**Kick-off: hollow rotary platform gearbox for rental indexing stations**

Our customer rents indexing stations to machine shops. Units come back with knocked fixtures, coolant residue and worn motors, and must go out again quickly. It needs a geared turntable with an open centre, driven by the station's servo. Volume is 400 a year.

**Performance**
- Ratio 10:1.
- Table torque 20 N m rated, 60 N m peak when a fixture hits something.
- Thrust 2,450 N: 250 kg centred on a level table.
- Lost motion at the table: 5 arcmin at most.
- Clear passage for air lines and cables: at least 55 mm.
- 10,000 running hours between overhauls, at 5 to 40 °C, in coolant mist and swarf.
- One home signal per turn, NPN, on the station's 5 to 24 V DC supply.

**Room and mass**
- Plan 185 x 155 mm, including anything that sweeps.
- At most 45 mm above the deck, everything counted, and 90 mm below it without the motor.
- 3.5 kg at most; one person fits it at arm's length.

**Given interfaces**
- Deck: four M8 bolts on a 110 mm square about the table axis; 5 mm pins at (45, -60) and (-45, 60), seen from below. A 75 mm wide cut-out runs from the central opening through the -x edge.
- Fixtures: 92 mm spigot up to 3 mm long; six M5 screws and two 5 mm pins on a 104 mm circle.
- Servo: 60 mm square, 50 mm pilot, four M5 on a 70 mm circle, plain shaft 14 mm by 30 mm. It gives 1.27 N m continuously and 3.8 N m peak.

**Service and cost**
- A hirer's fitter must be able to change the motor with hand tools, without opening any greased space.
- Build cost: about 600 euros. Processes and suppliers are open.

---

Heights are counted from the table face, with the unit lying on its table as it is assembled. The deck face is then at 39 mm and the motor face at 115 mm.

**1. What the torque asks of the servo**

At 10:1, 20 N m at the table needs 2.0 N m at the motor, or about 2.1 with 5% loss. The servo's 3.8 N m peak covers that while indexing. Its continuous 1.27 N m gives only about 12 N m at the table. A 60 N m knock exceeds anything the servo can produce, so it comes in from the fixture and puts 6 N m on the motor clamp.

**2. Motor beside the bore, below the deck**

An in-line planetary gearbox would close the passage. A worm drive leaves it open, but its motor lies at gear level above the deck, and 60 mm of motor doesn't fit in 45. A parallel gear pair lets the motor hang through the deck's cut-out. The table stands 39 mm above the deck, and the tower reaches 76 mm below it.

**3. One helical stage, as coarse as the width allows**

The pair has 14 and 140 teeth, normal module 0.8, on 65 mm centres. Module 1 with the same teeth would put the gear's tips at 149 mm. With running room and 4 mm walls the body becomes 160 mm wide, over the 155 limit.

- The 18.6° helix makes the centres exactly 65 mm. Over the 8 mm face it gives a full tooth of overlap: 8 x sin 18.6° / (π x 0.8) = 1.0.
- Tooth force is 20 N m / 59.1 mm = 338 N rated, and 1,015 N at peak.
- Unshifted, 14 teeth are just undercut. The pinion is shifted +0.3 and the gear -0.3, which keeps the centres.

Grinding the flanks would be the precise route, but the cost aim rules it out. A quench would distort the slender ring, so the gear is 42CrMo4, hobbed last on its ground seat and then nitrided. The small, solid pinion is carburised 16MnCr5.

**4. Raceways cut into the parts**

A bought crossed roller bearing of 70 x 100 x 13 would break into the fixture holes, whose inner edges lie on a 99 mm circle. A thin 70 x 86 x 8 bearing fits, but its smaller rollers carry much less.

So 42 rollers of 5 x 4.8 mm run on a 79 mm circle, directly between a fixed inner ring, the table and a closure ring, all of 100Cr6. Alternate rollers cross, and 21 of them take the thrust: 2,450 / (21 x sin 45°) = 165 N each. On 3.6 mm of contact that is about 800 MPa. The thrust passes from table to rollers to inner ring to housing in compression, so no screw carries it. Moulded PA6 spacers keep the crossed rollers apart.

**5. One set of screws for table, closure ring and gear**

Eight M4 screws clamp the gear and closure ring to the table on the ground split face. At 4 N m each gives about 5 kN. With friction of 0.12 on a 50 mm radius, the joint holds 240 N m against 60. A spigot centres the gear, and two dowels only clock it.

**6. Backlash set by turning a block**

The input bearings sit in a separate block whose spigot is 0.03 mm eccentric. Its four quarter turns give centres about 0.02 mm apart, or 0.9 arcmin a step. The fitter takes the tightest that runs free, with no shims. At drawn sizes the lost motion is 2.5 arcmin.

**7. Bearings that carry an overhung pinion**

Two 7004 B angular contact bearings stand back to back. Their pressure centres are 50 mm apart, and the mesh overhangs the nearer by 13 mm. They also take the helix thrust, 342 N at peak, so hardly any of it reaches the servo. Ground spacers set their preload.

**8. The shaft is also the coupling**

With a separate coupling, the lock nut ends 48 mm below the deck; a 15 mm stub, a 2 mm gap and the 30 mm motor shaft make 95 mm, over the limit. Instead the servo shaft enters the hollow end of the pinion shaft, and a slit collar squeezes it. At 4.5 N m the M4 clamp screw pulls about 5.6 kN. The hinge's lever makes that 10.6 kN at the shaft, and 0.12 x 10.6 kN x 14 mm is about 18 N m, less what the sleeve's stiffness takes. The need is 6.

**9. Aluminium where nothing rolls**

Housing, block and adapter are 6061-T6. A steel housing would add about 1.0 kg to a 2.8 kg unit and break the mass limit. Only two corner pads and a land on the motor side bear on the deck. At 400 a year I mill from plate and bar, and spend no money on casting dies.

**10. Seals, home signal and lines**

- The output seal, 114 x 125 x 5, runs on the closure ring's hard rim. It is made to order, because no standard section fits between table and body sides.
- A 70 x 78 x 5 seal closes the gap at the inner ring, and a 15 x 24 x 5 seal sits behind the pinion. O-rings seal the housing's joints with the inner ring and the block; the split face relies on ground metal alone.
- A sheet flag on the table passes 1 mm from a sealed inductive sensor under the lug. Chips would block an open slot sensor; this one has a closed, upright face. Tolerance and the flag's stainless steel bring its 4 mm range down to about 4 x 0.8 x 0.7 = 2.2 mm. Its short lead ends in a three-pin plug.
- The user's hoses and cables go through the 62 mm bore. The unit has no wiring inside.

**Making**

- Housing: milled from 30 mm plate, black anodised.
- Inner ring and table: turned from bearing tube, tapped soft, induction hardened where rollers or a seal run, ground.
- Closure ring: turned, drilled, hardened through, ground.
- Gear: turned, drilled, seat ground, hobbed, nitrided.
- Pinion shaft: turned, hobbed, slit, carburised at the toothed end, ground true to its teeth.
- Block, adapter, collar, ring nut and spacers: turned, with milling where needed.
- Roller spacers: injection moulded, 16,800 a year.
- Flag: laser cut and bent.
- Bought: rollers, ball bearings, lock nut, seals, O-rings, screws, washers, dowels, plug and sensor.

**Assembly**

1. Press the thin seal and dowels into the table; stand the inner ring on the table's ledge.
2. Lay in every second roller, then the spacers, then the crossing rollers.
3. Add the closure ring, the output seal, the gear and its screws.
4. Grease, join to the housing, press the seal home and fit the six bore screws. The block later half covers one of them.
5. Build the shaft with its bearings and lock nut, slide it into the warmed block and tighten the ring nut.
6. Roll the pinion into mesh, choose the quarter turn and tighten the block.
7. Fit collar, adapter, plug, flag and sensor.

**Service:** to change the motor, pull the plug, turn the table until the clamp screw lines up, slacken it and undo four M5 screws. The greased space stays shut.

**Check against the brief**

- Ratio: met, 140/14.
- 20 N m rated: not met in continuous running, and the flanks are still to be tested. I estimate 900 MPa on the flanks, against about 1,000 for nitrided 42CrMo4, and the given servo sustains only about 12 N m all day. Before release you must either accept 20 N m for at most (1.27 / 2.3)² = 30% of each indexing cycle, with no load in between, or choose a servo with 2.3 N m continuous, a tenth over the 2.1 because the loss is a guess. Its thicker shaft probably needs larger bearings and a new motor end, whose fit within the 90 mm is still to be checked. The model has the bearings and motor end for the given servo.
- 60 N m peak: not met by the estimate, about 1,600 MPa on the flanks. Even for rare knocks ISO 6336 allows nitrided 42CrMo4 only about 1,000 x 1.3 = 1,300. Before release the face must grow to about 8 x (1,600 / 1,300)² = 12 mm and the tooth roots must be worked out; then it is to be tested.
- Thrust: met for a centred load, with about 800 MPa on the rollers against the 4,000 of ISO 76. Off-centre loads have no rating yet.
- Lost motion: to be tested on each unit; 2.5 arcmin as drawn.
- Passage: met, 62 mm against 55.
- Plan: met, 165 x 140 mm of 185 x 155, including the flag's sweep and the first 4 mm of the sensor's lead, which must turn within the 20 mm that are left. The flag passes 5 mm outside the body and needs guarding. The servo can drive it with about 500 N (36 N m at 70 mm), so before release you must make sure that the station's guard encloses its path as well as the table.
- Above and below deck: met, 39 of 45 mm and 76 of 90 mm.
- Mass: met, about 2.8 kg of 3.5.
- 10,000 h: to be tested. You must first name the speed and load cycle, which the brief leaves out, so that bearing and flank lives can be worked out.
- 5 to 40 °C: to be tested. At its drawn size the bearing seat is only just tight at 60 °C. Tolerances can loosen it, so the seat's limits must be set for the smallest bearing.
- Coolant and swarf: to be tested. The lips face the grease. The table and the inner ring, whose bore lies open, are bare 100Cr6 and can rust, so they need a coating outside their seats and raceways, which isn't in the model yet. The home sensor is sealed, but the test must show that steel chips don't trip it.
- Motor change: met.
- Home signal: to be tested, because the flag is narrower than the sensor's face; one flag and an NPN sensor. The aluminium lug runs on in front of that face, level with its edge, and a steel fixture that overhangs the table passes 3 mm from the opposite edge. The test must show that neither holds the sensor on. Many inductive sensors need 10 V, so the one bought must be rated from 5 V.
- Deck, fixture and servo interfaces: met, with 9 mm holes on the 110 mm square, pin holes as given and a 60 mm tower in the 75 mm cut-out; a 92 x 3 mm recess and the 104 mm circle; a 50 mm pilot, the 70 mm circle and 35 mm of room for the shaft.
- Cost: not costed. Pieces and assembly must be priced against the 600 euros before release. Unground flanks, a single stage and machining without casting dies serve it.

Other trade-offs: the clamp is rigid, so it depends on the motor sitting true; how much run-out it allows is still to be worked out. The adapter's counterbores leave only 0.56 mm to its sides. The gears can be driven backwards, so holding is the servo's job.

design.py (build123d, millimetres) builds the pieces and their assembly, and ends with product, the parts list, where each made piece names the folder of its shop programs. Its other words: bodies: what moves as one, the first standing still; joins: how the copies of a body hold; joints: a tree, each at 0 in the pose drawn; couples: gears, screws, belts and cables; order: each copy with the way it comes from, and how far; show: about six seconds of the product at work; stands: false if it is held, hung or bolted down; mounted: what a wall, door or bench holds; part_of: the larger machine; carries: the load of its use; yearly: how many are made in a year; spec: the ratings, loads, sizes and flows of such a product; lead: screwed in along its way; tools: tool points with their payload; tolerances: datums, sizes and fits that matter, by piece. Part 1 of 2:

FILE: design.py
"""Hollow rotary platform, 130 frame, 10:1, for a 60 mm servo. It lies on its table, mounting face up."""
from math import acos, atan, cos, degrees, pi, radians, sin, sqrt, tan

from build123d import *


# ---- Shop standards
BREAK = 0.3  # broken edge
LEAD = 0.5  # lead-in chamfer
QUENCH_R = 0.5  # inside corner of a hardened piece
SLIP = 0.02  # play of a pilot, taken off the shaft
TIGHT = 0.01  # interference of a bearing seat or a dowel
SEAL_OVERSIZE, SEAL_LIP = 0.3, 0.4  # a lip seal's interference in its seat (DIN 3760) and on its shaft
SEAL_LEAD_L, SEAL_LEAD_ANGLE = 1.8, 25  # cone that opens a seal's lip
SEAL_LEAD = 2 * SEAL_LEAD_L * tan(radians(SEAL_LEAD_ANGLE))  # on the diameter
REAM_STOCK, DOWEL_RUN_OUT = 0.2, 1  # a dowel hole is drilled this much smaller and deeper
PITCH = {2.5: 0.45, 3: 0.5, 4: 0.7, 5: 0.8}  # ISO metric coarse
FINE_PITCH, THREAD_RELIEF_W = 1, 2  # of the two nuts on the input bearings
CLEAR = {2.5: 2.9, 3: 3.4, 4: 4.5, 5: 5.5}  # ISO 273 medium
CAP_HEAD = {2.5: (4.5, 2), 3: (5.5, 2.5), 4: (7, 3), 5: (8.5, 4)}  # ISO 4762: head, key

# ---- Main sizes
CENTRES = 65  # table axis to input axis
BORE = 62
TOWER, CORNER_D = 60, 79  # side of the lug, the input block and the adapter; circle that their corners are turned to

# ---- Housing: z = 0 on the boss face
BODY, BODY_R, FLANGE_T = 130, 5, 14
BOSS_D, BOSS_H = 140, 10
HOUSING_H = BOSS_H + FLANGE_T
LUG_CHAMFER, LUG_ROOT_R, RIM_CHAMFER = 2.5, 5, 0.7
LOBE_R, LOBE_BLEND_R = 18, 10  # boss round the pinion
BOLT_SQUARE, BOLT_HOLE = 110, 9  # M8 bolts of the host machine
BOLT_SCALLOP_R = 9  # room for the bolt heads
HOST_DOWEL, HOST_DOWEL_AT = 5, (45, -60)  # ISO 2338 pins
PAD, PAD_R, PAD_H = 30, 9, 0.5
LAND_X, LAND_HALF, LAND_RUN, LAND_BLEND_R = -27, 26, 16, 18  # tongue of the land under the tower
RING_SCREW, RING_SCREWS, RING_PCD = 3, 6, 70
NOTCH_W, NOTCH_DEPTH = 7, 4.5
OUT_SEAL_D, OUT_SEAL_W = 125, 5
GEAR_ROOM_D, GEAR_ROOM_H = 122, 15
RING_SEAT_H = 13
RING_RIM_D, RING_RIM_H = 84, 5  # pilot round the inner ring
PINION_ROOM_D, PINION_ROOM_FLOOR = 20, 4.5
SPIGOT_D, SPIGOT_H, SPIGOT_SEAT_H = 32, 5, 5.5  # H7 seat
# The block's spigot is eccentric: the block's four quarter turns give centres 0.02 apart, which sets the backlash
ECCENTRIC, ECCENTRIC_ANGLE = 0.03, 72
O_RING_CORD, O_RING_ROOM_D, O_RING_ROOM_H = 1.5, 36, 1.2
SENSOR_X, SENSOR_SPAN, SENSOR_SCREW, SENSOR_SCREW_L, SENSOR_TAP = -76, 18, 2.5, 6, 5

# ---- Table: z = 0 on its face
TABLE_D, TABLE_PROUD = 114, 15
TABLE_H = 15.5  # its rim ends under the output seal
RECESS_D, RECESS_H = 92, 3  # H7 pilot for the fixture
FIXTURE_PCD, FIXTURE_SCREW, FIXTURE_SCREWS, FIXTURE_TAP = 104, 5, 6, 8
FIXTURE_DOWEL, FIXTURE_DOWEL_DEPTH = 5, 6
THIN_SEAL_BORE, THIN_SEAL_D, THIN_SEAL_W = 70, 78, 5  # stock sealing ring of the G series
LEDGE_BORE, LEDGE_T, LEDGE_GAP = 75, 1.2, 0.3  # stops that seal, and carries the inner ring until the rollers lift it
FLAT_X = -56  # seat of the home flag

# ---- Crossed roller bearing
RACE_D, RACE_Z = 79, 13.5  # pitch circle, and its height over the table face
ROLLER_D, ROLLER_L, ROLLERS = 5, 4.8, 42  # graded to give the preload
VEE = ROLLER_D / sqrt(2)  # pitch circle to the root of a 90 degree raceway
INNER_D, OUTER_BORE = 78, 80
Z_INNER = RECESS_H + 0.5  # the fixed ring stands back from the floor of the fixture's pilot
INNER_H = TABLE_PROUD + RING_SEAT_H - Z_INNER
INNER_LAND_H = RECESS_H + THIN_SEAL_W + LEDGE_T + LEDGE_GAP - Z_INNER
RING_SCREW_L, RING_TAP = 12, 7
RING_DOWEL, RING_DOWEL_L, RING_DOWEL_DEPTH, RING_DOWEL_ANGLE = 2, 12, 6, 90  # clocks the ring before its O-ring drags
RING_DOWEL_PCD = 69  # midway between the bore and the O-ring groove
RING_DOWEL_HOLE, RING_DOWEL_ROOM = 2.1, 7  # in the housing: blind, so that the dowel is shut in
VEE_RELIEF_W, VEE_RELIEF_DEPTH = 0.9, 0.3  # run-out for the grinding wheel
RING_GROOVE_D, RING_GROOVE_W, RING_GROOVE_SUNK, RING_O_RING = 75.7, 2, 1.5, 75  # seals the inner ring in its pilot
# The closure ring is the second half of the outer ring: the gear's screws clamp it to the table, on the split face alone
CLOSURE_H, CLOSURE_SPIGOT_D, CLOSURE_RIM_GAP = 7.5, 108, 0.2
CLOSURE_DOWEL_HOLE, CLOSURE_SOCKET_H = 4.2, 2.5
Z_GEAR = RACE_Z + CLOSURE_H
SPACER_SIDE, SPACER_T = 4.7, 2.4
SPACER_CORNERS = 5  # across the cut corners: one takes the gate, whose vestige clears the raceways whichever way the spacer lies
SPACER_WEB, SADDLE_R, SADDLE_CROWN_R = 0.85, 2.6, 10  # the whole set has 0.8 of play round the race

# ---- Helical stage; the gear has z = 0 on the face that lies on the closure ring
MODULE, PRESSURE_ANGLE, PINION_TEETH, GEAR_TEETH = 0.8, 20, 14, 140
SHIFT, BACKLASH = 0.3, 0.02  # plus on the pinion, minus on the gear; thinning of each, 0.05 module or 2.5 arcmin in all
# This gear is never quenched: it is hobbed last, on its ground seat, and nitrided
HELIX = degrees(acos(MODULE * (PINION_TEETH + GEAR_TEETH) / (2 * CENTRES)))
GEAR_W, GEAR_BORE = 8, 86
GEAR_SPIGOT_D, GEAR_SPIGOT_H, GEAR_SPIGOT_PLAY = 92, 2, 0.01
GEAR_WEB_D, GEAR_WEB_T = 110, 7  # the web passes under the tips of the block screws
GEAR_PCD, GEAR_SCREW, GEAR_SCREW_L, GEAR_SCREWS, GEAR_TAP = 100, 4, 16, 8, 7
GEAR_CBORE_D, GEAR_CBORE_H = 8, 4
GEAR_DOWEL, GEAR_DOWEL_L, GEAR_DOWEL_DEPTH, GEAR_DOWEL_ANGLE = 4, 20, 6, 100
GEAR_DOWEL_HOLE = 4.03  # the spigot centres the gear, and the dowels only clock it

# ---- Input block: z = 0 on its foot
BLOCK_H, FOOT_T = 34, 5
WAIST_D, SCOOP_R, SCOOP_AT = 69, 5, 20  # corners relieved for the screws
BLOCK_SCREW, BLOCK_PCD = 5, 70
BLOCK_SCREW_L, BLOCK_TAP = 16, 12  # drilled through, for 9 of thread in the housing
KNURL_GROOVES, KNURL_H, KNURL_DEPTH = 40, 3.2, 0.1  # on the heads of the block screws
WASHER_BORE, WASHER_D, WASHER_T, WASHER_GAP = 5.1, 8.8, 1.6, 0.5  # DIN 7980
# Two 40 degree bearings back to back: the lower one's pressure centre lies 13 from the mesh, and the upper one's 50 further on
BEARING_BORE, BEARING_D, BEARING_W, BEARING_SPLIT = 20, 42, 12, 30  # 7004 B 2RS
BEARING_Z, BEARING_GAP = 6, 12
# The press fits of the rings preload the pair; the spacers are ground as a set, and the inner one takes off the excess
PRELOAD_RELIEF = 0.005  # the inner spacer is this much longer than the outer, within 0.002
BEARING_SEAT_D = BEARING_D - 2 * TIGHT  # still tight when the aluminium is 40 K warmer
INNER_SPACER, OUTER_SPACER = (20.1, 25), (36, 41.8)  # bore and outside
STACK_TOP = BEARING_Z + 2 * BEARING_W + BEARING_GAP
LOCK_NUT_D, LOCK_NUT_FACE_D, LOCK_NUT_W, LOCK_NUT_SLOT = 32, 26, 6, (4, 2)  # DIN 981 KM4
RING_NUT_THREAD, RING_NUT_BORE, RING_NUT_W, RING_NUT_SLOT = 44, 37, 8, (5, 2)  # clamps the outer rings
SHOULDER_BORE, THROAT_D = 38, 18
IN_SEAL_BORE, IN_SEAL_D, IN_SEAL_W, IN_SEAL_Z = 15, 24, 5, -1.5
NOSE_D, NOSE_H, NOSE_PLAY = 50, 17, 0.04  # h6: holds the upper bearing and centres the adapter; the ring nut swells it by half its play

# ---- Motor adapter: z = 0 on the block
ADAPTER_H, WAIST_H, CONE_H = 42, 12.5, 5.5
MOTOR_PILOT_D, MOTOR_PILOT_H, MOTOR_PCD, MOTOR_SCREW, MOTOR_SHAFT_D = 50, 4, 70, 5, 14  # flange and shaft of a 60 mm servo
MOTOR_TAP, MOTOR_SHAFT_ROOM = 12, 35
COLLAR_ROOM_D = 47
NOSE_ROOM_H, WEB_BORE, COLLAR_ROOM_FLOOR = NOSE_H + 0.5, 38, 20  # the web passes over the collar
ADAPTER_ANGLE, ADAPTER_CBORE_D = 32, 8
ADAPTER_PCD = 60
ADAPTER_SCREW, ADAPTER_SCREW_L, ADAPTER_SEAT, ADAPTER_TAP = 4, 25, 18, 9
ACCESS_D, PLUG_SEAT_D, PLUG_HEAD_D, PLUG_HEAD_T, PLUG_L, PLUG_BORE = 8, 10.5, 10, 1, 5, 6
PRY_W, PRY_REACH, PRY_DEPTH = 4, 10, 2.5  # lets a screwdriver under the plug's head

# ---- Clamp collar: z = 0 on its lower face, slit toward +x
COLLAR_D, COLLAR_W, COLLAR_SUNK, COLLAR_SLIT, COLLAR_ANGLE = 34, 12, 5.5, 1, 26
HINGE_HOLE_D, HINGE_HOLE_R = 4, 10.5
BALANCE_FLAT, BALANCE_ANGLE = 15, 197
CLAMP_SCREW, CLAMP_SCREW_L, CLAMP_X, CLAMP_SEAT, CLAMP_POCKET_W = 4, 12, 12.5, 3.5, 7.5
KEEPER, KEEPER_L, KEEPER_Z, KEEPER_SEAT, KEEPER_CBORE_D = 2.5, 6, 4, 13.5, 5  # its tip lies in a hole of the sleeve, so a slack collar stays on

# ---- Levels in the product
Z_MOUNT = TABLE_PROUD + HOUSING_H
Z_ADAPTER = Z_MOUNT + BLOCK_H
Z_MOTOR = Z_ADAPTER + ADAPTER_H
Z_COLLAR = Z_MOTOR - COLLAR_SUNK - COLLAR_W
Z_PINION = Z_GEAR - 0.5
ACCESS_Z = Z_COLLAR + COLLAR_W / 2 - Z_ADAPTER

# ---- Pinion shaft: z = 0 on the pinion's end
SHAFT_L = Z_COLLAR + COLLAR_W - Z_PINION
SLEEVE_D, SLEEVE_SLITS, SLEEVE_SLIT_W, GRIP_L, GRIP_LEAD = 18, 3, 1.2, 10, 0.8
SLIT_SAW_D, SLIT_REACH, SLIT_RUN = 40, 4, 8  # the saw's rim from the axis, and its centre past the end
STEM_D, BORE_RELIEF_D = 18.8, 14.5  # the lock nut passes over the stem, and the collar stands on it
PINION_W, NECK_D, NECK_L, NECK_R = 9, 10.2, 1, 12.5  # the neck follows the run-out of a 25 mm hob
LAND_FROM = PINION_W + NECK_L + sqrt(NECK_R ** 2 - (NECK_R - (IN_SEAL_BORE - NECK_D) / 2) ** 2)  # seal land
SHOULDER_D, SHOULDER_T = 24, 2
SEAT_FROM = Z_MOUNT + BEARING_Z - Z_PINION
SEAT_TO = Z_MOUNT + STACK_TOP - Z_PINION - 1.5  # the thread's relief begins inside the upper bearing
THREAD_TO = Z_MOUNT + STACK_TOP + LOCK_NUT_W - Z_PINION + LEAD
THREAD_LEAD = (BEARING_BORE - STEM_D) / 2
THREAD_RELIEF_D = 18.5
UNDERCUT_W, UNDERCUT_DEPTH = 2, 0.3  # grinding relief
SLEEVE_FROM = SHAFT_L - COLLAR_W
SHAFT_BORE_FLOOR = Z_MOTOR - MOTOR_SHAFT_ROOM - Z_PINION

# ---- Home flag and inductive sensor, under the lug
FLAG_T, FLAG_BEND_R, FLAG_W, FLAG_ROOT_W, FLAG_SWEEP_D = 1.5, 1.5, 8, 14, 140
FLAG_LOW, FLAG_TIP, FLAG_FOOT_W, FLAG_FOOT_H, FLAG_FOOT_R = 1, 12, 20, 7, 1.5
FLAG_SCREW, FLAG_SCREW_L, FLAG_SCREW_Z, FLAG_SPAN, FLAG_TAP = 2.5, 5, 8.5, 14, 5
SENSOR_GAP, SENSOR_L, SENSOR_SIDE = 1, 20, 12  # the flag passes the square face at this gap
EAR_W, EAR_T, SENSOR_LEAD_D, SENSOR_LEAD_L = 6, 2, 3.5, 4  # only the start of the lead is drawn

ON_FLOOR = (Align.CENTER, Align.CENTER, Align.MIN)
HANGING = (Align.CENTER, Align.CENTER, Align.MAX)


# ---- Sketches and features that several pieces share
def polar(radius, angle):
    return radius * cos(radians(angle)), radius * sin(radians(angle))


def circle_of(pcd, count, start=0):
    return [polar(pcd / 2, start + 360 * k / count) for k in range(count)]


def chamfered(corners):
    """(diameter, z) points of a half section; a third number breaks that corner."""
    points = []
    for k, (d, z, *size) in enumerate(corners):
        here = Vector(d / 2, z)
        ends = [Vector(c[0] / 2, c[1]) for c in (corners[k - 1], corners[(k + 1) % len(corners)])]
        points += [here + (end - here).normalized() * size[0] for end in ends] if size else [here]
    return [(2 * p.X, p.Y) for p in points]


def half_section(*corners):
    with BuildSketch(Plane.XZ) as section:
        with BuildLine():
            Polyline([(d / 2, z) for d, z in chamfered(corners)], close=True)
        make_face()
    return section.sketch


def tap_drill_depth(size, depth):
    return depth + 3 * PITCH[size]


def tapped_hole(size, depth, drilled=None):
    """A blind thread with its tap drill and a chamfered mouth, entering at z = 0."""
    with BuildPart() as hole:
        Cylinder(size / 2, depth, align=HANGING)
        Cylinder((size - PITCH[size]) / 2, drilled or tap_drill_depth(size, depth), align=HANGING)
        Cone(size / 2, size / 2 + BREAK, BREAK, align=HANGING)
    return hole.part


def dowel_hole(d, depth):
    """A blind reamed hole with the drill's run-out under it, entering at z = 0."""
    with BuildPart() as hole:
        Cylinder(d / 2, depth, align=HANGING)
        Cylinder(round(d - REAM_STOCK, 1) / 2, depth + DOWEL_RUN_OUT, align=HANGING)
        Cone(d / 2, d / 2 + BREAK, BREAK, align=HANGING)
    return hole.part


def pitch_d(teeth):
    return MODULE * teeth / cos(radians(HELIX))


def tip_d(teeth, shift):
    return pitch_d(teeth) + 2 * MODULE * (1 + shift)


def twist(teeth, width):
    """Degrees by which the helix turns a wheel's outline over this width."""
    return degrees(2 * width * tan(radians(HELIX)) / pitch_d(teeth))


def toothed_outline(teeth, shift, first):
    """Transverse section of an involute wheel, with a tooth centred at the angle first."""
    pitch, tip = pitch_d(teeth) / 2, tip_d(teeth, shift) / 2
    root = tip - 2.25 * MODULE
    pressure = atan(tan(radians(PRESSURE_ANGLE)) / cos(radians(HELIX)))
    base = pitch * cos(pressure)
    at_base = (pi / 2 + 2 * shift * tan(radians(PRESSURE_ANGLE)) - BACKLASH / MODULE) / teeth + tan(pressure) - pressure
    foot = max(base, root + 0.3 * MODULE)
    radii = [foot + (tip - foot) * k / 4 for k in range(5)]
    flank = [(r, degrees(at_base - tan(acos(base / r)) + acos(base / r))) for r in radii]
    flank.insert(0, (root, flank[0][1] + degrees(0.08 * MODULE / root)))
    step = 360 / teeth
    with BuildLine() as tooth:
        for side in (-1, 1):
            Spline([polar(r, side * a) for r, a in flank])
        CenterArc((0, 0), tip, -flank[-1][1], 2 * flank[-1][1])
        CenterArc((0, 0), root, flank[0][1], step - 2 * flank[0][1])
    return Face(Wire([edge.rotate(Axis.Z, first + k * step) for k in range(teeth) for edge in tooth.edges()]))


def corner_scoops():
    """The four corners that are milled away from the tower for the block screws."""
    with BuildSketch() as scoops:
        with PolarLocations(0, 4):
            with Locations((SCOOP_AT + TOWER / 4, SCOOP_AT + TOWER / 4)):
                RectangleRounded(TOWER / 2, TOWER / 2, SCOOP_R)
    return scoops.sketch


def spanner_slots(width, reach):
    """Four slots that run outward from that radius."""
    with BuildSketch() as slots:
        with PolarLocations(reach, 4):
            Rectangle(TOWER / 4, width, align=(Align.MIN, Align.CENTER))
    return slots.sketch


def flange_outline():
    with BuildSketch() as flange:
        RectangleRounded(BODY, BODY, BODY_R)
        with Locations((-CENTRES, 0)):
            Rectangle(TOWER, TOWER)
        fillet([v for v in flange.vertices() if abs(v.X + BODY / 2) < 0.01 and abs(v.Y) < TOWER / 2 + 0.01], LUG_ROOT_R)
        chamfer(flange.vertices().group_by(Axis.X)[0], LUG_CHAMFER)
    return flange.sketch


def boss_outline():
    """The boss before the sides of the body cut it flat."""
    with BuildSketch() as boss:
        Circle(BOSS_D / 2)
        with Locations((-CENTRES, 0)):
            Circle(LOBE_R)
        offset(amount=LOBE_BLEND_R)
        offset(amount=-LOBE_BLEND_R)
        with GridLocations(BOLT_SQUARE, BOLT_SQUARE, 2, 2):
            Circle(BOLT_SCALLOP_R, mode=Mode.SUBTRACT)
    return boss.sketch


def pad_outlines():
    """The raised mounting pads, drawn on past the edge of the body."""
    edge, far = BODY / 2 - PAD, BODY / 2 + PAD
    with BuildSketch() as pads:
        with BuildLine():
            half = [(LAND_X, LAND_HALF), (-edge, LAND_HALF + LAND_RUN), (-edge, far), (-BODY, far)]
            Polyline(half + [(x, -y) for x, y in reversed(half)], close=True)
        make_face()
        fillet([v for v in pads.vertices() if abs(abs(v.Y) - LAND_HALF - LAND_RUN) < 0.01], LAND_BLEND_R)
        with Locations((BODY / 2, BODY / 2), (BODY / 2, -BODY / 2)):
            RectangleRounded(2 * PAD, 2 * PAD, PAD_R)
    return pads.sketch


BOLT_HOLES = [(x * BOLT_SQUARE / 2, y * BOLT_SQUARE / 2) for x, y in ((1, 1), (-1, 1), (-1, -1), (1, -1))]
HOST_DOWELS = [HOST_DOWEL_AT, (-HOST_DOWEL_AT[0], -HOST_DOWEL_AT[1])]
RING_HOLES = circle_of(RING_PCD, RING_SCREWS)
RING_DOWEL_AT = polar(RING_DOWEL_PCD / 2, RING_DOWEL_ANGLE)
SPIGOT_AT = polar(ECCENTRIC, ECCENTRIC_ANGLE)
SPIGOT_SEAT_AT = (SPIGOT_AT[0] - CENTRES, SPIGOT_AT[1])
SENSOR_HOLES = [(SENSOR_X, side * SENSOR_SPAN / 2) for side in (1, -1)]
BLOCK_HOLES = circle_of(BLOCK_PCD, 4, 45)
LUG_HOLES = [(x - CENTRES, y) for x, y in BLOCK_HOLES]
ADAPTER_HOLES = circle_of(ADAPTER_PCD, 4, ADAPTER_ANGLE)
MOTOR_HOLES = circle_of(MOTOR_PCD, 4, 45)
FIXTURE_HOLES = circle_of(FIXTURE_PCD, FIXTURE_SCREWS, 180 / FIXTURE_SCREWS)
FIXTURE_DOWELS = circle_of(FIXTURE_PCD, 2)
GEAR_HOLES = circle_of(GEAR_PCD, GEAR_SCREWS, 180 / GEAR_SCREWS)
GEAR_DOWELS = circle_of(GEAR_PCD, 2, GEAR_DOWEL_ANGLE)
FLAG_HOLES = [(FLAT_X, side * FLAG_SPAN / 2, FLAG_SCREW_Z) for side in (1, -1)]


# ---- Made pieces
def make_housing():
    with BuildPart() as housing:
        # Flange with its lug, and the boss on the table side
        extrude(Pos(0, 0, BOSS_H) * flange_outline(), FLANGE_T)
        chamfer(housing.edges().group_by(Axis.Z)[-1], RIM_CHAMFER)
        with BuildSketch():
            add(boss_outline())
            add(flange_outline(), mode=Mode.INTERSECT)
        extrude(amount=BOSS_H)
        # The mounting face is relieved, so that only the pads bear
        with BuildSketch(Plane.XY.offset(HOUSING_H)):
            Rectangle(BODY + PAD, BODY + PAD)
            add(pad_outlines(), mode=Mode.SUBTRACT)
        extrude(amount=-PAD_H, mode=Mode.SUBTRACT)
        # Seal seat, gear room, seat of the inner ring and through bore
        rim = RING_SEAT_H - RING_RIM_H
        revolve(half_section(
            (0, 0), (OUT_SEAL_D + 2 * LEAD, 0), (OUT_SEAL_D, LEAD), (OUT_SEAL_D, OUT_SEAL_W), (GEAR_ROOM_D, OUT_SEAL_W),
            (GEAR_ROOM_D, GEAR_ROOM_H), (RING_RIM_D, GEAR_ROOM_H), (RING_RIM_D, rim), (INNER_D, rim, LEAD),
            (INNER_D, RING_SEAT_H), (BORE, RING_SEAT_H), (BORE, HOUSING_H), (0, HOUSING_H)), Axis.Z, mode=Mode.SUBTRACT)
        # Pockets for the bore screws, open toward the bore
        with BuildSketch(Plane.XY.offset(HOUSING_H)):
            with PolarLocations(BORE / 2, RING_SCREWS):
                SlotCenterToCenter(RING_PCD - BORE, NOTCH_W)
        extrude(amount=-NOTCH_DEPTH, mode=Mode.SUBTRACT)
        with Locations(*[(x, y, RING_SEAT_H) for x, y in RING_HOLES]):
            Cylinder(CLEAR[RING_SCREW] / 2, HOUSING_H - RING_SEAT_H, align=ON_FLOOR, mode=Mode.SUBTRACT)
        with Locations((*RING_DOWEL_AT, RING_SEAT_H)):
            Cylinder(RING_DOWEL_HOLE / 2, RING_DOWEL_ROOM, align=ON_FLOOR, mode=Mode.SUBTRACT)
            Cone(RING_DOWEL_HOLE / 2 + BREAK, RING_DOWEL_HOLE / 2, BREAK, align=ON_FLOOR, mode=Mode.SUBTRACT)
        # Pinion room, seat of the block's spigot and O-ring room
        with Locations((*SPIGOT_SEAT_AT, HOUSING_H)):
            Cylinder(PINION_ROOM_D / 2, HOUSING_H - PINION_ROOM_FLOOR, align=HANGING, mode=Mode.SUBTRACT)
            Cylinder(SPIGOT_D / 2, SPIGOT_SEAT_H, align=HANGING, mode=Mode.SUBTRACT)
            Cylinder(O_RING_ROOM_D / 2, O_RING_ROOM_H, align=HANGING, mode=Mode.SUBTRACT)
            with Locations((0, 0, -O_RING_ROOM_H)):
                Cone(SPIGOT_D / 2, SPIGOT_D / 2 + BREAK, BREAK, align=HANGING, mode=Mode.SUBTRACT)
        with Locations(Plane.XY.offset(HOUSING_H)):
            with Locations(*BOLT_HOLES):
                Hole(BOLT_HOLE / 2, FLANGE_T)
            with Locations(*HOST_DOWELS):
                Hole(HOST_DOWEL / 2, FLANGE_T)
            with Locations(*LUG_HOLES):
                add(tapped_hole(BLOCK_SCREW, BLOCK_TAP, FLANGE_T), mode=Mode.SUBTRACT)
        with Locations(*[Location((x, y, 0), (180, 0, 0)) for x, y in SENSOR_HOLES]):
            add(tapped_hole(SENSOR_SCREW, SENSOR_TAP), mode=Mode.SUBTRACT)
    return housing.part


def make_inner_ring():
    outside, mid, root = INNER_D - SLIP, RACE_Z - Z_INNER, RACE_D - 2 * VEE
    half = (outside - root) / 2
    with BuildPart() as ring:
        revolve(half_section(
            (BORE, 0, BREAK), (THIN_SEAL_BORE - SEAL_LEAD, 0), (THIN_SEAL_BORE, SEAL_LEAD_L), (THIN_SEAL_BORE, INNER_LAND_H, LEAD),
            (outside, INNER_LAND_H, BREAK), (outside, mid - half), (root, mid), (outside, mid + half),
            (outside, INNER_H, LEAD), (BORE, INNER_H, BREAK)), Axis.Z)
        with BuildSketch(Plane.XZ):
            with Locations((root / 2 - VEE_RELIEF_DEPTH, mid)):
                Rectangle(VEE, VEE_RELIEF_W, align=(Align.MIN, Align.CENTER))
            with Locations((RING_GROOVE_D / 2, INNER_H - RING_GROOVE_SUNK)):
                Rectangle(VEE, RING_GROOVE_W, align=(Align.MIN, Align.MAX))
        revolve(axis=Axis.Z, mode=Mode.SUBTRACT)
        with Locations(*[(x, y, INNER_H) for x, y in RING_HOLES]):
            add(tapped_hole(RING_SCREW, RING_TAP), mode=Mode.SUBTRACT)
        with Locations((*RING_DOWEL_AT, INNER_H)):
            add(dowel_hole(RING_DOWEL, RING_DOWEL_DEPTH), mode=Mode.SUBTRACT)  # H7, for an m6 pin (ISO 2338)
    return ring.part


RACE_ROOT_D = RACE_D + 2 * VEE
RACE_RISE = (RACE_ROOT_D - OUTER_BORE) / 2  # height of each outer raceway


def make_table():
    seal_floor = RECESS_H + THIN_SEAL_W
    ledge = seal_floor + LEDGE_T
    with BuildPart() as table:
        revolve(half_section(
            (RECESS_D, 0, LEAD), (TABLE_D - SEAL_LEAD, 0), (TABLE_D, SEAL_LEAD_L), (TABLE_D, TABLE_H, BREAK), (CLOSURE_SPIGOT_D, TABLE_H, BREAK),
            (CLOSURE_SPIGOT_D, RACE_Z, BREAK), (RACE_ROOT_D, RACE_Z), (OUTER_BORE, RACE_Z - RACE_RISE), (OUTER_BORE, ledge, BREAK), (LEDGE_BORE, ledge),
            (LEDGE_BORE, seal_floor), (THIN_SEAL_D, seal_floor, BREAK), (THIN_SEAL_D, RECESS_H, LEAD), (RECESS_D, RECESS_H, BREAK)), Axis.Z)
        # Fixture holes in the face
        with Locations(*[Location((x, y, 0), (180, 0, 0)) for x, y in FIXTURE_HOLES]):
            add(tapped_hole(FIXTURE_SCREW, FIXTURE_TAP), mode=Mode.SUBTRACT)
        with Locations(*[Location((x, y, 0), (180, 0, 0)) for x, y in FIXTURE_DOWELS]):
            add(dowel_hole(FIXTURE_DOWEL, FIXTURE_DOWEL_DEPTH), mode=Mode.SUBTRACT)
        # Screws and dowels of closure ring and gear in the split face
        with Locations(*[(x, y, RACE_Z) for x, y in GEAR_HOLES]):
            add(tapped_hole(GEAR_SCREW, GEAR_TAP), mode=Mode.SUBTRACT)
        with Locations(*[(x, y, RACE_Z) for x, y in GEAR_DOWELS]):
            add(dowel_hole(GEAR_DOWEL - 2 * TIGHT, GEAR_DOWEL_DEPTH), mode=Mode.SUBTRACT)
        # Seat of the home flag: it runs right through, and leaves no step for a seal's lip to climb
        with Locations((FLAT_X, 0, 0)):
            Box(TABLE_D, TABLE_D, TABLE_H, align=(Align.MAX, Align.CENTER, Align.MIN), mode=Mode.SUBTRACT)
        with Locations(*[Location(at, (0, -90, 0)) for at in FLAG_HOLES]):
            add(tapped_hole(FLAG_SCREW, FLAG_TAP), mode=Mode.SUBTRACT)
    return table.part


CLOSURE_STEP = TABLE_H + CLOSURE_RIM_GAP - RACE_Z


def make_closure_ring():
    """z = 0 on the split face. Its rim is the hard track of the output seal, with a lead-in from each side."""
    spigot, socket_floor = CLOSURE_SPIGOT_D - SLIP, CLOSURE_H - CLOSURE_SOCKET_H
    with BuildPart() as ring:
        revolve(half_section(
            (RACE_ROOT_D, 0), (spigot, 0, LEAD), (spigot, CLOSURE_STEP), (TABLE_D - SEAL_LEAD, CLOSURE_STEP), (TABLE_D, CLOSURE_STEP + SEAL_LEAD_L),
            (TABLE_D, CLOSURE_H - SEAL_LEAD_L / 2), (TABLE_D - SEAL_LEAD / 2, CLOSURE_H), (GEAR_SPIGOT_D, CLOSURE_H, BREAK),
            (GEAR_SPIGOT_D, socket_floor, LEAD), (OUTER_BORE, socket_floor, BREAK), (OUTER_BORE, RACE_RISE)), Axis.Z)
        fillet(ring.edges().filter_by_position(Axis.Z, CLOSURE_STEP, CLOSURE_STEP).sort_by(SortBy.RADIUS)[0], QUENCH_R)
        with Locations(Plane.XY.offset(CLOSURE_H)):
            with Locations(*GEAR_HOLES):
                Hole(CLEAR[GEAR_SCREW] / 2, CLOSURE_H)
            with Locations(*GEAR_DOWELS):
                Hole(CLOSURE_DOWEL_HOLE / 2, CLOSURE_H)
    return ring.part


def make_roller_spacer():
    """A tile with a saddle in each face, crossed like the rollers. The saddles are crowned, so the converging rollers bear at the middle whichever way it lies."""
    with BuildPart() as spacer:
        with BuildSketch():
            Rectangle(SPACER_SIDE, SPACER_SIDE, rotation=45)
            Rectangle(SPACER_CORNERS, SPACER_CORNERS, mode=Mode.INTERSECT)
        extrude(amount=SPACER_T / 2, both=True)
        for side in (1, -1):
            with Locations(Location((0, 0, side * (SPACER_WEB / 2 - SADDLE_CROWN_R)), (0, 0, 45 * side))):
                Torus(SADDLE_CROWN_R + SADDLE_R, SADDLE_R, rotation=(90 * side, 0, 0), mode=Mode.SUBTRACT)
    return spacer.part


def make_ring_gear():
    """Left-handed, with a tooth toward the pinion on its lower face."""
    with BuildPart() as gear:
        add(Solid.extrude_linear_with_rotation(toothed_outline(GEAR_TEETH, -SHIFT, 180), (0, 0, 0), (0, 0, GEAR_W), -twist(GEAR_TEETH, GEAR_W)))
        # The spigot centres the gear in the closure ring, and stays clear of the socket's floor
        spigot = GEAR_SPIGOT_D - GEAR_SPIGOT_PLAY
        revolve(half_section((0, 0), (0, -GEAR_SPIGOT_H), (spigot, -GEAR_SPIGOT_H, LEAD), (spigot, 0)), Axis.Z)
        with Locations(Plane.XY.offset(GEAR_WEB_T)):
            Cylinder(GEAR_WEB_D / 2, GEAR_W, align=ON_FLOOR, mode=Mode.SUBTRACT)
            CounterSinkHole(GEAR_BORE / 2, GEAR_BORE / 2 + LEAD, GEAR_WEB_T + GEAR_SPIGOT_H, 90)
            with Locations(*GEAR_HOLES):
                CounterBoreHole(CLEAR[GEAR_SCREW] / 2, GEAR_CBORE_D / 2, GEAR_CBORE_H, GEAR_WEB_T)
            with Locations(*GEAR_DOWELS):
                Hole(GEAR_DOWEL_HOLE / 2, GEAR_WEB_T)
    return gear.part


def make_pinion_shaft():
    """Right-handed pinion, seal land, bearing seat, thread and the slit sleeve for the motor shaft, in one piece."""
    seat, sleeve, tip = BEARING_BORE + TIGHT, SLEEVE_D - SLIP, tip_d(PINION_TEETH, SHIFT)
    first_tooth = 180 / PINION_TEETH - COLLAR_ANGLE - twist(PINION_TEETH, Z_GEAR - Z_PINION)
    grip_end = SHAFT_L - GRIP_L
    with BuildPart() as shaft:
        add(Solid.extrude_linear_with_rotation(toothed_outline(PINION_TEETH, SHIFT, first_tooth), (0, 0, 0), (0, 0, PINION_W), twist(PINION_TEETH, PINION_W)))
        revolve(half_section((tip - 2 * LEAD, 0), (tip + 2 * LEAD, 0), (tip + 2 * LEAD, 2 * LEAD)), Axis.Z, mode=Mode.SUBTRACT)
        revolve(half_section(
            (0, PINION_W), (NECK_D, PINION_W), (NECK_D, PINION_W + NECK_L), (IN_SEAL_BORE, PINION_W + NECK_L), (IN_SEAL_BORE, SEAT_FROM - SHOULDER_T, LEAD),
            (SHOULDER_D, SEAT_FROM - SHOULDER_T, BREAK), (SHOULDER_D, SEAT_FROM, BREAK), (seat, SEAT_FROM), (seat, SEAT_TO, LEAD),
            (THREAD_RELIEF_D, SEAT_TO), (THREAD_RELIEF_D, SEAT_TO + THREAD_RELIEF_W), (BEARING_BORE, SEAT_TO + THREAD_RELIEF_W),
            (BEARING_BORE, THREAD_TO - THREAD_LEAD), (STEM_D, THREAD_TO), (STEM_D, SLEEVE_FROM), (sleeve, SLEEVE_FROM), (sleeve, SHAFT_L, BREAK),
            (MOTOR_SHAFT_D, SHAFT_L, GRIP_LEAD), (MOTOR_SHAFT_D, grip_end), (BORE_RELIEF_D, grip_end - 1),
            (BORE_RELIEF_D, SHAFT_BORE_FLOOR, LEAD), (0, SHAFT_BORE_FLOOR)), Axis.Z)
        # Sweep of the neck, and grinding relief
        with BuildSketch(Plane.XZ):
            with Locations((NECK_D / 2 + NECK_R, PINION_W + NECK_L)):
                Circle(NECK_R)
            with Locations((0, PINION_W + NECK_L)):
                Rectangle(IN_SEAL_BORE, LAND_FROM - PINION_W, align=(Align.MIN, Align.MIN), mode=Mode.INTERSECT)
            with Locations((BEARING_BORE / 2 - UNDERCUT_DEPTH, SEAT_FROM)):
                RectangleRounded(SHOULDER_D / 2, UNDERCUT_W, QUENCH_R, align=(Align.MIN, Align.MIN))
        revolve(axis=Axis.Z, mode=Mode.SUBTRACT)
        # Hole for the collar's keeper screw
        with Locations(Location((0, -SLEEVE_D / 2, SLEEVE_FROM + KEEPER_Z), (90, 0, 0))):
            Hole(CLEAR[KEEPER] / 2, SLEEVE_D / 2)
        # Saw slits
        with BuildSketch(Plane.XZ) as saw_path:
            with Locations((SLIT_REACH + SLIT_SAW_D / 2, SHAFT_L)):
                SlotCenterToCenter(2 * SLIT_RUN, SLIT_SAW_D, rotation=90)
        slit = extrude(saw_path.sketch, SLEEVE_SLIT_W / 2, both=True, mode=Mode.PRIVATE)
        with PolarLocations(0, SLEEVE_SLITS):
            add(slit, mode=Mode.SUBTRACT)
    return shaft.part


def bearing_spacer(bore, outside, width):
    with BuildPart() as spacer:
        revolve(half_section((bore, 0, BREAK), (outside, 0, BREAK), (outside, width, BREAK), (bore, width, BREAK)), Axis.Z)
    return spacer.part


def make_inner_spacer():
    return bearing_spacer(*INNER_SPACER, BEARING_GAP + PRELOAD_RELIEF)


def make_outer_spacer():
    return bearing_spacer(*OUTER_SPACER, BEARING_GAP)


def make_ring_nut():
    width, depth = RING_NUT_SLOT
    with BuildPart() as nut:
        revolve(half_section(
            (RING_NUT_BORE, 0, BREAK), (RING_NUT_THREAD, 0, FINE_PITCH), (RING_NUT_THREAD, RING_NUT_W, FINE_PITCH), (RING_NUT_BORE, RING_NUT_W, BREAK)), Axis.Z)
        extrude(Pos(0, 0, RING_NUT_W) * spanner_slots(width, RING_NUT_BORE / 2 - 1), -depth, mode=Mode.SUBTRACT)
    return nut.part


NUT_RELIEF_D, NUT_RELIEF_FROM = RING_NUT_THREAD + 2 * BREAK, STACK_TOP - LEAD
NUT_THREAD_FROM = NUT_RELIEF_FROM + THREAD_RELIEF_W


def make_input_block():
    spigot, nose, top, seal_top = SPIGOT_D - SLIP, NOSE_D - NOSE_PLAY, BLOCK_H + NOSE_H, IN_SEAL_Z + IN_SEAL_W
    with BuildPart() as block:
        # Foot and waist
        revolve(half_section((0, 0), (CORNER_D, 0), (CORNER_D, FOOT_T, BREAK), (WAIST_D, FOOT_T), (WAIST_D, BLOCK_H), (0, BLOCK_H)), Axis.Z)
        Box(TOWER, TOWER, BLOCK_H, align=ON_FLOOR, mode=Mode.INTERSECT)
        extrude(Pos(0, 0, FOOT_T) * corner_scoops(), BLOCK_H, mode=Mode.SUBTRACT)
        chamfer(block.edges().group_by(Axis.Z)[-1], BREAK)
        # Nose and eccentric spigot
        revolve(half_section((0, BLOCK_H), (nose, BLOCK_H), (nose, top, LEAD), (0, top)), Axis.Z)
        with Locations(SPIGOT_AT):
            Cylinder(spigot / 2, SPIGOT_H, align=HANGING)
        chamfer(block.edges().group_by(Axis.Z)[0], LEAD)
        # Thread of the ring nut, bearing seat, seal seat and throat
        revolve(half_section(
            (0, top), (RING_NUT_THREAD, top), (RING_NUT_THREAD, NUT_THREAD_FROM), (NUT_RELIEF_D, NUT_THREAD_FROM), (NUT_RELIEF_D, NUT_RELIEF_FROM),
            (BEARING_SEAT_D, NUT_RELIEF_FROM, BREAK), (BEARING_SEAT_D, BEARING_Z), (SHOULDER_BORE, BEARING_Z), (SHOULDER_BORE, seal_top),
            (IN_SEAL_D, seal_top, LEAD), (IN_SEAL_D, IN_SEAL_Z), (THROAT_D, IN_SEAL_Z), (THROAT_D, -SPIGOT_H), (0, -SPIGOT_H)), Axis.Z, mode=Mode.SUBTRACT)
        with Locations(*[(x, y, FOOT_T) for x, y in BLOCK_HOLES]):
            Hole(CLEAR[BLOCK_SCREW] / 2, FOOT_T)
        with Locations(*[(x, y, BLOCK_H) for x, y in ADAPTER_HOLES]):
            add(tapped_hole(ADAPTER_SCREW, ADAPTER_TAP), mode=Mode.SUBTRACT)
    return block.part


def make_motor_adapter():
    pilot_floor = ADAPTER_H - MOTOR_PILOT_H
    with BuildPart() as adapter:
        revolve(half_section(
            (NOSE_D, 0, LEAD), (WAIST_D, 0), (WAIST_D, WAIST_H), (CORNER_D, WAIST_H + CONE_H), (CORNER_D, ADAPTER_H),
            (MOTOR_PILOT_D, ADAPTER_H, BREAK), (MOTOR_PILOT_D, pilot_floor), (COLLAR_ROOM_D, pilot_floor, BREAK),
            (COLLAR_ROOM_D, COLLAR_ROOM_FLOOR), (WEB_BORE, COLLAR_ROOM_FLOOR), (WEB_BORE, NOSE_ROOM_H), (NOSE_D, NOSE_ROOM_H)), Axis.Z)
        Box(TOWER, TOWER, ADAPTER_H, align=ON_FLOOR, mode=Mode.INTERSECT)
        extrude(corner_scoops(), WAIST_H, mode=Mode.SUBTRACT)
        chamfer(adapter.faces().sort_by(Axis.Z)[-1].outer_wire().edges(), BREAK)
        with Locations(Plane.XY.offset(ADAPTER_H)):
            with Locations(*MOTOR_HOLES):
                add(tapped_hole(MOTOR_SCREW, MOTOR_TAP), mode=Mode.SUBTRACT)
            with Locations(*ADAPTER_HOLES):
                CounterBoreHole(CLEAR[ADAPTER_SCREW] / 2, ADAPTER_CBORE_D / 2, ADAPTER_H - ADAPTER_SEAT, ADAPTER_H)
        # Way for the key to the clamp screw
        side = Plane((-TOWER / 2, CLAMP_X, ACCESS_Z), x_dir=(0, -1, 0), z_dir=(-1, 0, 0))
        with Locations(side):
            CounterBoreHole(ACCESS_D / 2, PLUG_SEAT_D / 2, PLUG_HEAD_T, TOWER / 2)
        with BuildSketch(side):
            with Locations((PRY_REACH / 2, 0)):
                SlotOverall(PRY_REACH, PRY_W)
        extrude(amount=-PRY_DEPTH, mode=Mode.SUBTRACT)
    return adapter.part


def make_clamp_collar():
    with BuildPart() as collar:
        revolve(half_section((SLEEVE_D, 0, BREAK / 2), (COLLAR_D, 0), (COLLAR_D, COLLAR_W), (SLEEVE_D, COLLAR_W, LEAD)), Axis.Z)
        with BuildSketch():
            with PolarLocations(BALANCE_FLAT, 1, BALANCE_ANGLE):
                Rectangle(COLLAR_D, COLLAR_D, align=(Align.MIN, Align.CENTER))
        extrude(amount=COLLAR_W, mode=Mode.SUBTRACT)
        chamfer([edge for face in collar.faces().filter_by(Plane.XY) for edge in face.outer_wire().edges()], BREAK)
        with BuildSketch():
            Rectangle(COLLAR_D, COLLAR_SLIT, align=(Align.MIN, Align.CENTER))
            with Locations((-HINGE_HOLE_R, 0)):
                Circle(HINGE_HOLE_D / 2)
        extrude(amount=COLLAR_W, mode=Mode.SUBTRACT)
        # The screw is free in one jaw and threaded in the other
        seat = Plane((CLAMP_X, CLAMP_SEAT, COLLAR_W / 2), x_dir=(1, 0, 0), z_dir=(0, 1, 0))
        with BuildSketch(seat):
            SlotCenterPoint((COLLAR_D / 2, 0), (0, 0), CLAMP_POCKET_W)
        extrude(amount=COLLAR_D / 2, mode=Mode.SUBTRACT)
        with Locations(seat):
            Hole(CLEAR[CLAMP_SCREW] / 2, CLAMP_SEAT)
            Hole(CLAMP_SCREW / 2, COLLAR_D)
        with Locations(Location((0, -COLLAR_D / 2, KEEPER_Z), (90, 0, 0))):
            CounterBoreHole(KEEPER / 2, KEEPER_CBORE_D / 2, COLLAR_D / 2 - KEEPER_SEAT, COLLAR_D / 2)
    return collar.part


FLAG_REACH = FLAG_SWEEP_D / 2 + FLAT_X


def flag_strip(foot, tip):
    """Plan of the strip from x = foot to x = tip: it narrows between its two bends."""
    bend = FLAG_BEND_R + FLAG_T
    half = [(foot, FLAG_ROOT_W / 2), (-bend, FLAG_ROOT_W / 2), (bend - FLAG_REACH, FLAG_W / 2), (tip, FLAG_W / 2)]
    with BuildSketch() as strip:
        Polygon(half + [(x, -y) for x, y in reversed(half)], align=None)
    return strip.sketch


def make_home_flag():
    """Its foot lies on x = 0; z is the height over the table face."""
    with BuildPart() as flag:
        with BuildSketch(Plane.XZ) as strip:
            for wall, mode in ((0, Mode.ADD), (FLAG_T, Mode.SUBTRACT)):
                with Locations((-FLAG_REACH / 2, FLAG_LOW + wall)):
                    RectangleRounded(FLAG_REACH - 2 * wall, 2 * FLAG_TIP, FLAG_BEND_R + FLAG_T - wall, align=(Align.CENTER, Align.MIN), mode=mode)
            with Locations((0, FLAG_TIP)):
                Rectangle(2 * FLAG_REACH, 2 * FLAG_TIP, align=(Align.CENTER, Align.MIN), mode=Mode.SUBTRACT)
        extrude(strip.sketch, FLAG_ROOT_W / 2, both=True)
        extrude(flag_strip(0, -FLAG_REACH), FLAG_TIP, dir=(0, 0, 1), mode=Mode.INTERSECT)
        with BuildSketch(Plane.YZ):
            with Locations((0, FLAG_SCREW_Z)):
                RectangleRounded(FLAG_FOOT_W, FLAG_FOOT_H, FLAG_FOOT_R)
        extrude(amount=-FLAG_T)
        with Locations(*[Location((0, y, z), (0, 90, 0)) for _, y, z in FLAG_HOLES]):
            Hole(CLEAR[FLAG_SCREW] / 2, FLAG_T)
    return flag.part


# ---- Bought pieces
def make_cap_screw(size, length):
    head, key = CAP_HEAD[size]
    with BuildPart() as screw:
        revolve(half_section((0, -length), (size, -length, 0.12 * size), (size, 0), (head, 0), (head, size, 0.09 * size), (0, size)), Axis.Z)
        with BuildSketch(Plane.XY.offset(size)):
            RegularPolygon(key / 2, 6, major_radius=False)
        extrude(amount=-0.55 * size, mode=Mode.SUBTRACT)
    return screw.part


def make_block_screw():
    with BuildPart() as screw:
        add(make_cap_screw(BLOCK_SCREW, BLOCK_SCREW_L))
        with BuildSketch():
            with PolarLocations(CAP_HEAD[BLOCK_SCREW][0] / 2 + KNURL_DEPTH, KNURL_GROOVES):
                RegularPolygon(2 * KNURL_DEPTH, 4)
        extrude(amount=KNURL_H, mode=Mode.SUBTRACT)
    return screw.part


def make_lock_nut():
    (width, depth), cone = LOCK_NUT_SLOT, (LOCK_NUT_D - LOCK_NUT_FACE_D) / 2 * tan(radians(30))
    with BuildPart() as nut:
        revolve(half_section(
            (BEARING_BORE, 0), (LOCK_NUT_FACE_D, 0), (LOCK_NUT_D, cone), (LOCK_NUT_D, LOCK_NUT_W, BREAK), (BEARING_BORE, LOCK_NUT_W)), Axis.Z)
        extrude(spanner_slots(width, LOCK_NUT_D / 2 - depth), LOCK_NUT_W, mode=Mode.SUBTRACT)
    return nut.part


def make_ring(bore, outside, width):
    with BuildPart() as ring:
        with BuildSketch():
            Circle(outside / 2)
            Circle(bore / 2, mode=Mode.SUBTRACT)
        extrude(amount=width)
    return ring.part


def make_spring_washer():
    with BuildPart() as washer:
        add(make_ring(WASHER_BORE, WASHER_D, WASHER_T))
        Box(WASHER_GAP, WASHER_D, WASHER_T, align=(Align.CENTER, Align.MAX, Align.MIN), mode=Mode.SUBTRACT)
    return washer.part


def make_dowel(d, length):
    with BuildPart() as dowel:
        Cylinder(d / 2, length, align=ON_FLOOR)
        chamfer(dowel.edges().filter_by(GeomType.CIRCLE), 0.1 * d)
    return dowel.part


def make_roller():
    with BuildPart() as roller:
        Cylinder(ROLLER_D / 2, ROLLER_L)
        chamfer(roller.edges().filter_by(GeomType.CIRCLE), BREAK)
    return roller.part


def make_bearing_ring(bore, outside):
    with BuildPart() as ring:
        add(make_ring(bore, outside, BEARING_W))
        chamfer(ring.edges().filter_by(GeomType.CIRCLE), LEAD)
    return ring.part


def make_lip_seal(shaft, outside, width):
    """Radial shaft seal with its back on z = 0 and its lip toward the grease."""
    wall, squeeze, outside = 0.2 * width, SEAL_LIP, outside + SEAL_OVERSIZE
    with BuildPart() as seal:
        revolve(half_section(
            (shaft + wall, 0), (outside, 0, BREAK), (outside, width, BREAK), (outside - 2 * wall, width), (outside - 2 * wall, wall),
            (shaft + 3 * wall, wall), (shaft + 2.5 * wall, width - wall / 2), (shaft + wall, width - wall / 2), (shaft - squeeze, width - 1.5 * wall),
            (shaft + wall, width - 3 * wall)), Axis.Z)
    return seal.part


def make_o_ring(bore):
    with BuildPart() as ring:
        Torus((bore + O_RING_CORD) / 2, O_RING_CORD / 2)
    return ring.part


def make_access_plug():
    stem = ACCESS_D + 0.1
    with BuildPart() as plug:
        revolve(half_section(
            (0, 0), (PLUG_BORE, 0), (PLUG_BORE, -PLUG_L), (stem, -PLUG_L, LEAD), (stem, 0), (PLUG_HEAD_D, 0), (PLUG_HEAD_D, PLUG_HEAD_T, BREAK), (0, PLUG_HEAD_T)), Axis.Z)
    return plug.part


def make_home_sensor():
    """Hangs from z = 0, with its two ears on x = 0, its face toward the table and its lead toward -x."""
    face = -FLAG_SWEEP_D / 2 - SENSOR_GAP - SENSOR_X
    with BuildPart() as sensor:
        with BuildSketch():
            SlotCenterToCenter(SENSOR_SPAN, EAR_W, rotation=90)
            with GridLocations(0, SENSOR_SPAN, 1, 2):
                Circle(CLEAR[SENSOR_SCREW] / 2, mode=Mode.SUBTRACT)
        extrude(amount=-EAR_T)
        with Locations((face, 0, 0)):
            Box(SENSOR_L, SENSOR_SIDE, SENSOR_SIDE, align=(Align.MAX, Align.CENTER, Align.MAX))
        with Locations(Location((face - SENSOR_L, 0, -SENSOR_SIDE / 2), (0, -90, 0))):
            Cylinder(SENSOR_LEAD_D / 2, SENSOR_LEAD_L, align=ON_FLOOR)
    return sensor.part


# ---- Places
ROLLER_STEP = 360 / ROLLERS
SPACER_RADIUS = RACE_D / 2 * cos(radians(ROLLER_STEP / 2))  # midway between two rollers

def on_race(place, radius=RACE_D / 2):
    return Rot(0, 0, place * ROLLER_STEP) * Pos(radius, 0, RACE_Z)


def on_input(z, angle=0):
    return Location((-CENTRES, 0, z), (0, 0, angle))


BEARING_LEVELS = [Z_MOUNT + BEARING_Z, Z_MOUNT + STACK_TOP - BEARING_W]

if __name__ == "__main__":
    roller, roller_spacer, dowel, spring_washer = make_roller(), make_roller_spacer(), make_dowel(GEAR_DOWEL, GEAR_DOWEL_L), make_spring_washer()
    bearing_inner, bearing_outer = make_bearing_ring(BEARING_BORE, BEARING_SPLIT), make_bearing_ring(BEARING_SPLIT + 0.2, BEARING_D)
    bore_screw = make_cap_screw(RING_SCREW, RING_SCREW_L)
    gear_screw = make_cap_screw(GEAR_SCREW, GEAR_SCREW_L)
    block_screw = make_block_screw()
    adapter_screw = make_cap_screw(ADAPTER_SCREW, ADAPTER_SCREW_L)
    flag_screw = make_cap_screw(FLAG_SCREW, FLAG_SCREW_L)
    sensor_screw = make_cap_screw(SENSOR_SCREW, SENSOR_SCREW_L)
    assembly = Compound(children=[
        Location((0, 0, TABLE_PROUD)) * make_housing(),  # Housing-1
        Location((0, 0, Z_INNER)) * make_inner_ring(),  # Inner ring-1
        Location((*RING_DOWEL_AT, Z_INNER + INNER_H - RING_DOWEL_DEPTH + LEAD)) * make_dowel(RING_DOWEL, RING_DOWEL_L),  # Ring dowel-1
        *[Location((x, y, Z_MOUNT - NOTCH_DEPTH)) * bore_screw for x, y in RING_HOLES],  # Bore screw
        Location((0, 0, 0)) * make_table(),  # Table-1
        *[on_race(k) * Rot(0, 45 * (-1) ** k, 0) * roller for k in range(ROLLERS)],  # Roller
        *[on_race(k + 0.5, SPACER_RADIUS) * Rot(0, -90 * (k % 2), 0) * Rot(-90, 0, 0) * roller_spacer for k in range(ROLLERS)],  # Roller spacer
        Location((0, 0, RACE_Z)) * make_closure_ring(),  # Closure ring-1
        Location((0, 0, Z_GEAR)) * make_ring_gear(),  # Ring gear-1
        *[Location((x, y, Z_GEAR + GEAR_WEB_T - GEAR_CBORE_H)) * gear_screw for x, y in GEAR_HOLES],  # Gear screw
        *[Location((x, y, RACE_Z - GEAR_DOWEL_DEPTH + LEAD)) * dowel for x, y in GEAR_DOWELS],  # Gear dowel
        Location((0, 0, RECESS_H)) * make_lip_seal(THIN_SEAL_BORE, THIN_SEAL_D, THIN_SEAL_W),  # Bearing seal-1
        Location((0, 0, TABLE_PROUD)) * make_lip_seal(TABLE_D, OUT_SEAL_D, OUT_SEAL_W),  # Output seal-1
        Location((*SPIGOT_SEAT_AT, Z_MOUNT - O_RING_ROOM_H / 2)) * make_o_ring(SPIGOT_D),  # Block O-ring-1
        Location((0, 0, Z_INNER + INNER_H - RING_GROOVE_SUNK - RING_GROOVE_W / 2)) * make_o_ring(RING_O_RING),  # Bore O-ring-1
        on_input(Z_MOUNT) * make_input_block(),  # Input block-1
        *[Location((x, y, Z_MOUNT + FOOT_T)) * spring_washer for x, y in LUG_HOLES],  # Spring washer
        *[Location((x, y, Z_MOUNT + FOOT_T + WASHER_T)) * block_screw for x, y in LUG_HOLES],  # Block screw
        on_input(Z_MOUNT + IN_SEAL_Z + IN_SEAL_W) * Rot(180, 0, 0) * make_lip_seal(IN_SEAL_BORE, IN_SEAL_D, IN_SEAL_W),  # Input seal-1
        on_input(Z_PINION, COLLAR_ANGLE) * make_pinion_shaft(),  # Pinion shaft-1
        *[on_input(z) * bearing_inner for z in (BEARING_LEVELS[0], BEARING_LEVELS[1] + PRELOAD_RELIEF)],  # Bearing inner ring
        *[on_input(z) * bearing_outer for z in BEARING_LEVELS],  # Bearing outer ring
        on_input(BEARING_LEVELS[0] + BEARING_W) * make_inner_spacer(),  # Inner spacer-1
        on_input(BEARING_LEVELS[0] + BEARING_W) * make_outer_spacer(),  # Outer spacer-1
        on_input(Z_MOUNT + STACK_TOP + PRELOAD_RELIEF) * make_lock_nut(),  # Lock nut-1
        on_input(Z_MOUNT + STACK_TOP) * make_ring_nut(),  # Ring nut-1
        on_input(Z_COLLAR, COLLAR_ANGLE) * make_clamp_collar(),  # Clamp collar-1
        on_input(Z_COLLAR, COLLAR_ANGLE) * Location((CLAMP_X, CLAMP_SEAT, COLLAR_W / 2), (-90, 0, 0)) * make_cap_screw(CLAMP_SCREW, CLAMP_SCREW_L),  # Clamp screw-1
        on_input(Z_COLLAR, COLLAR_ANGLE) * Location((0, -KEEPER_SEAT, KEEPER_Z), (90, 0, 0)) * make_cap_screw(KEEPER, KEEPER_L),  # Keeper screw-1
        on_input(Z_ADAPTER) * make_motor_adapter(),  # Motor adapter-1
        *[on_input(Z_ADAPTER) * Pos(x, y, ADAPTER_SEAT) * adapter_screw for x, y in ADAPTER_HOLES],  # Adapter screw
        on_input(Z_ADAPTER) * Location((PLUG_HEAD_T - TOWER / 2, CLAMP_X, ACCESS_Z), (0, -90, 0)) * make_access_plug(),  # Access plug-1
        Location((FLAT_X, 0, 0)) * make_home_flag(),  # Home flag-1
        *[Location((x - FLAG_T, y, z), (0, -90, 0)) * flag_screw for x, y, z in FLAG_HOLES],  # Flag screw
        Location((SENSOR_X, 0, TABLE_PROUD)) * make_home_sensor(),  # Home sensor-1
        *[Location((x, y, TABLE_PROUD - EAR_T), (180, 0, 0)) * sensor_screw for x, y in SENSOR_HOLES],  # Sensor screw
    ])


# ---- The product
UP, DOWN, OUTWARD = [0, 0, 1], [0, 0, -1], [-1, 0, 0]
RATIO = GEAR_TEETH / PINION_TEETH
RATED_TORQUE, PEAK_TORQUE, RATED_THRUST = 20, 60, 2450  # N m and N at the table
SERVO_PEAK = 3.8  # N m, of a 400 W servo


def copies(name, count):
    return [f"{name}-{k + 1}" for k in range(count)]


def put(names, way, travel):
    return {"put": [names] if isinstance(names, str) else names, "from": way, "travel": travel}


def cap_screw(size, length, finish="blackened steel"):
    return {"bought": f"ISO4762 M{size}x{length}", "finish": finish}


def fine_thread(male, d, low, high):
    return [{"male": male, "d": d, "pitch": FINE_PITCH, "from": [0, 0, high], "to": [0, 0, low]}]


def into_race(name, place, aside=0):
    """A roller or spacer leaves the open groove at 45 degrees, after a move along it that frees its saddle."""
    slant = VEE - (RACE_D - INNER_D) / 2 + 0.1
    along = [[*polar(aside, place * ROLLER_STEP + 90), 0]] if aside else []
    return {"put": [name], "path": along + [[*polar(slant, place * ROLLER_STEP + degrees(2 * aside / RACE_D)), slant], [0, 0, INNER_H]]}


INPUT_BEARING = f"angular contact ball bearing 7004 B 2RS, {BEARING_BORE} x {BEARING_D} x {BEARING_W}, flush ground"

product = {
    "name": "Hollow rotary platform gearbox, 130 frame, 10:1",
    "yearly": 400,
    "part_of": "indexing station, which supplies the servo motor",
    "stands": False,
    "mounted": ["Housing-1"],
    "pieces": {
        "Housing": {"folder": "housing", "material": "aluminium 6061-T6", "finish": "#1e2022 anodised aluminium"},
        "Inner ring": {"folder": "inner_ring", "material": "bearing steel 100Cr6", "finish": "steel"},
        "Table": {"folder": "table", "material": "bearing steel 100Cr6", "finish": "steel"},
        "Closure ring": {"folder": "closure_ring", "material": "bearing steel 100Cr6", "finish": "steel"},
        "Roller spacer": {"folder": "roller_spacer", "material": "PA6", "finish": "white plastic"},
        "Ring gear": {"folder": "ring_gear", "material": "alloy steel 42CrMo4", "finish": "steel"},
        "Pinion shaft": {"folder": "pinion_shaft", "material": "case-hardening steel 16MnCr5", "finish": "steel",
                         "threads": fine_thread(True, BEARING_BORE, SEAT_TO + THREAD_RELIEF_W, THREAD_TO)},
        "Inner spacer": {"folder": "inner_spacer", "material": "free-cutting steel 11SMnPb30", "finish": "steel"},
        "Outer spacer": {"folder": "outer_spacer", "material": "free-cutting steel 11SMnPb30", "finish": "steel"},
        "Ring nut": {"folder": "ring_nut", "material": "free-cutting steel 11SMnPb30", "finish": "blackened steel",
                     "threads": fine_thread(True, RING_NUT_THREAD, 0, RING_NUT_W)},
        "Input block": {"folder": "input_block", "material": "aluminium 6061-T6", "finish": "#c4b2a4 anodised aluminium",
                        "threads": fine_thread(False, RING_NUT_THREAD, NUT_THREAD_FROM, BLOCK_H + NOSE_H)},
        "Motor adapter": {"folder": "motor_adapter", "material": "aluminium 6061-T6", "finish": "#1e2022 anodised aluminium"},
        "Clamp collar": {"folder": "clamp_collar", "material": "alloy steel 42CrMo4", "finish": "blackened steel"},
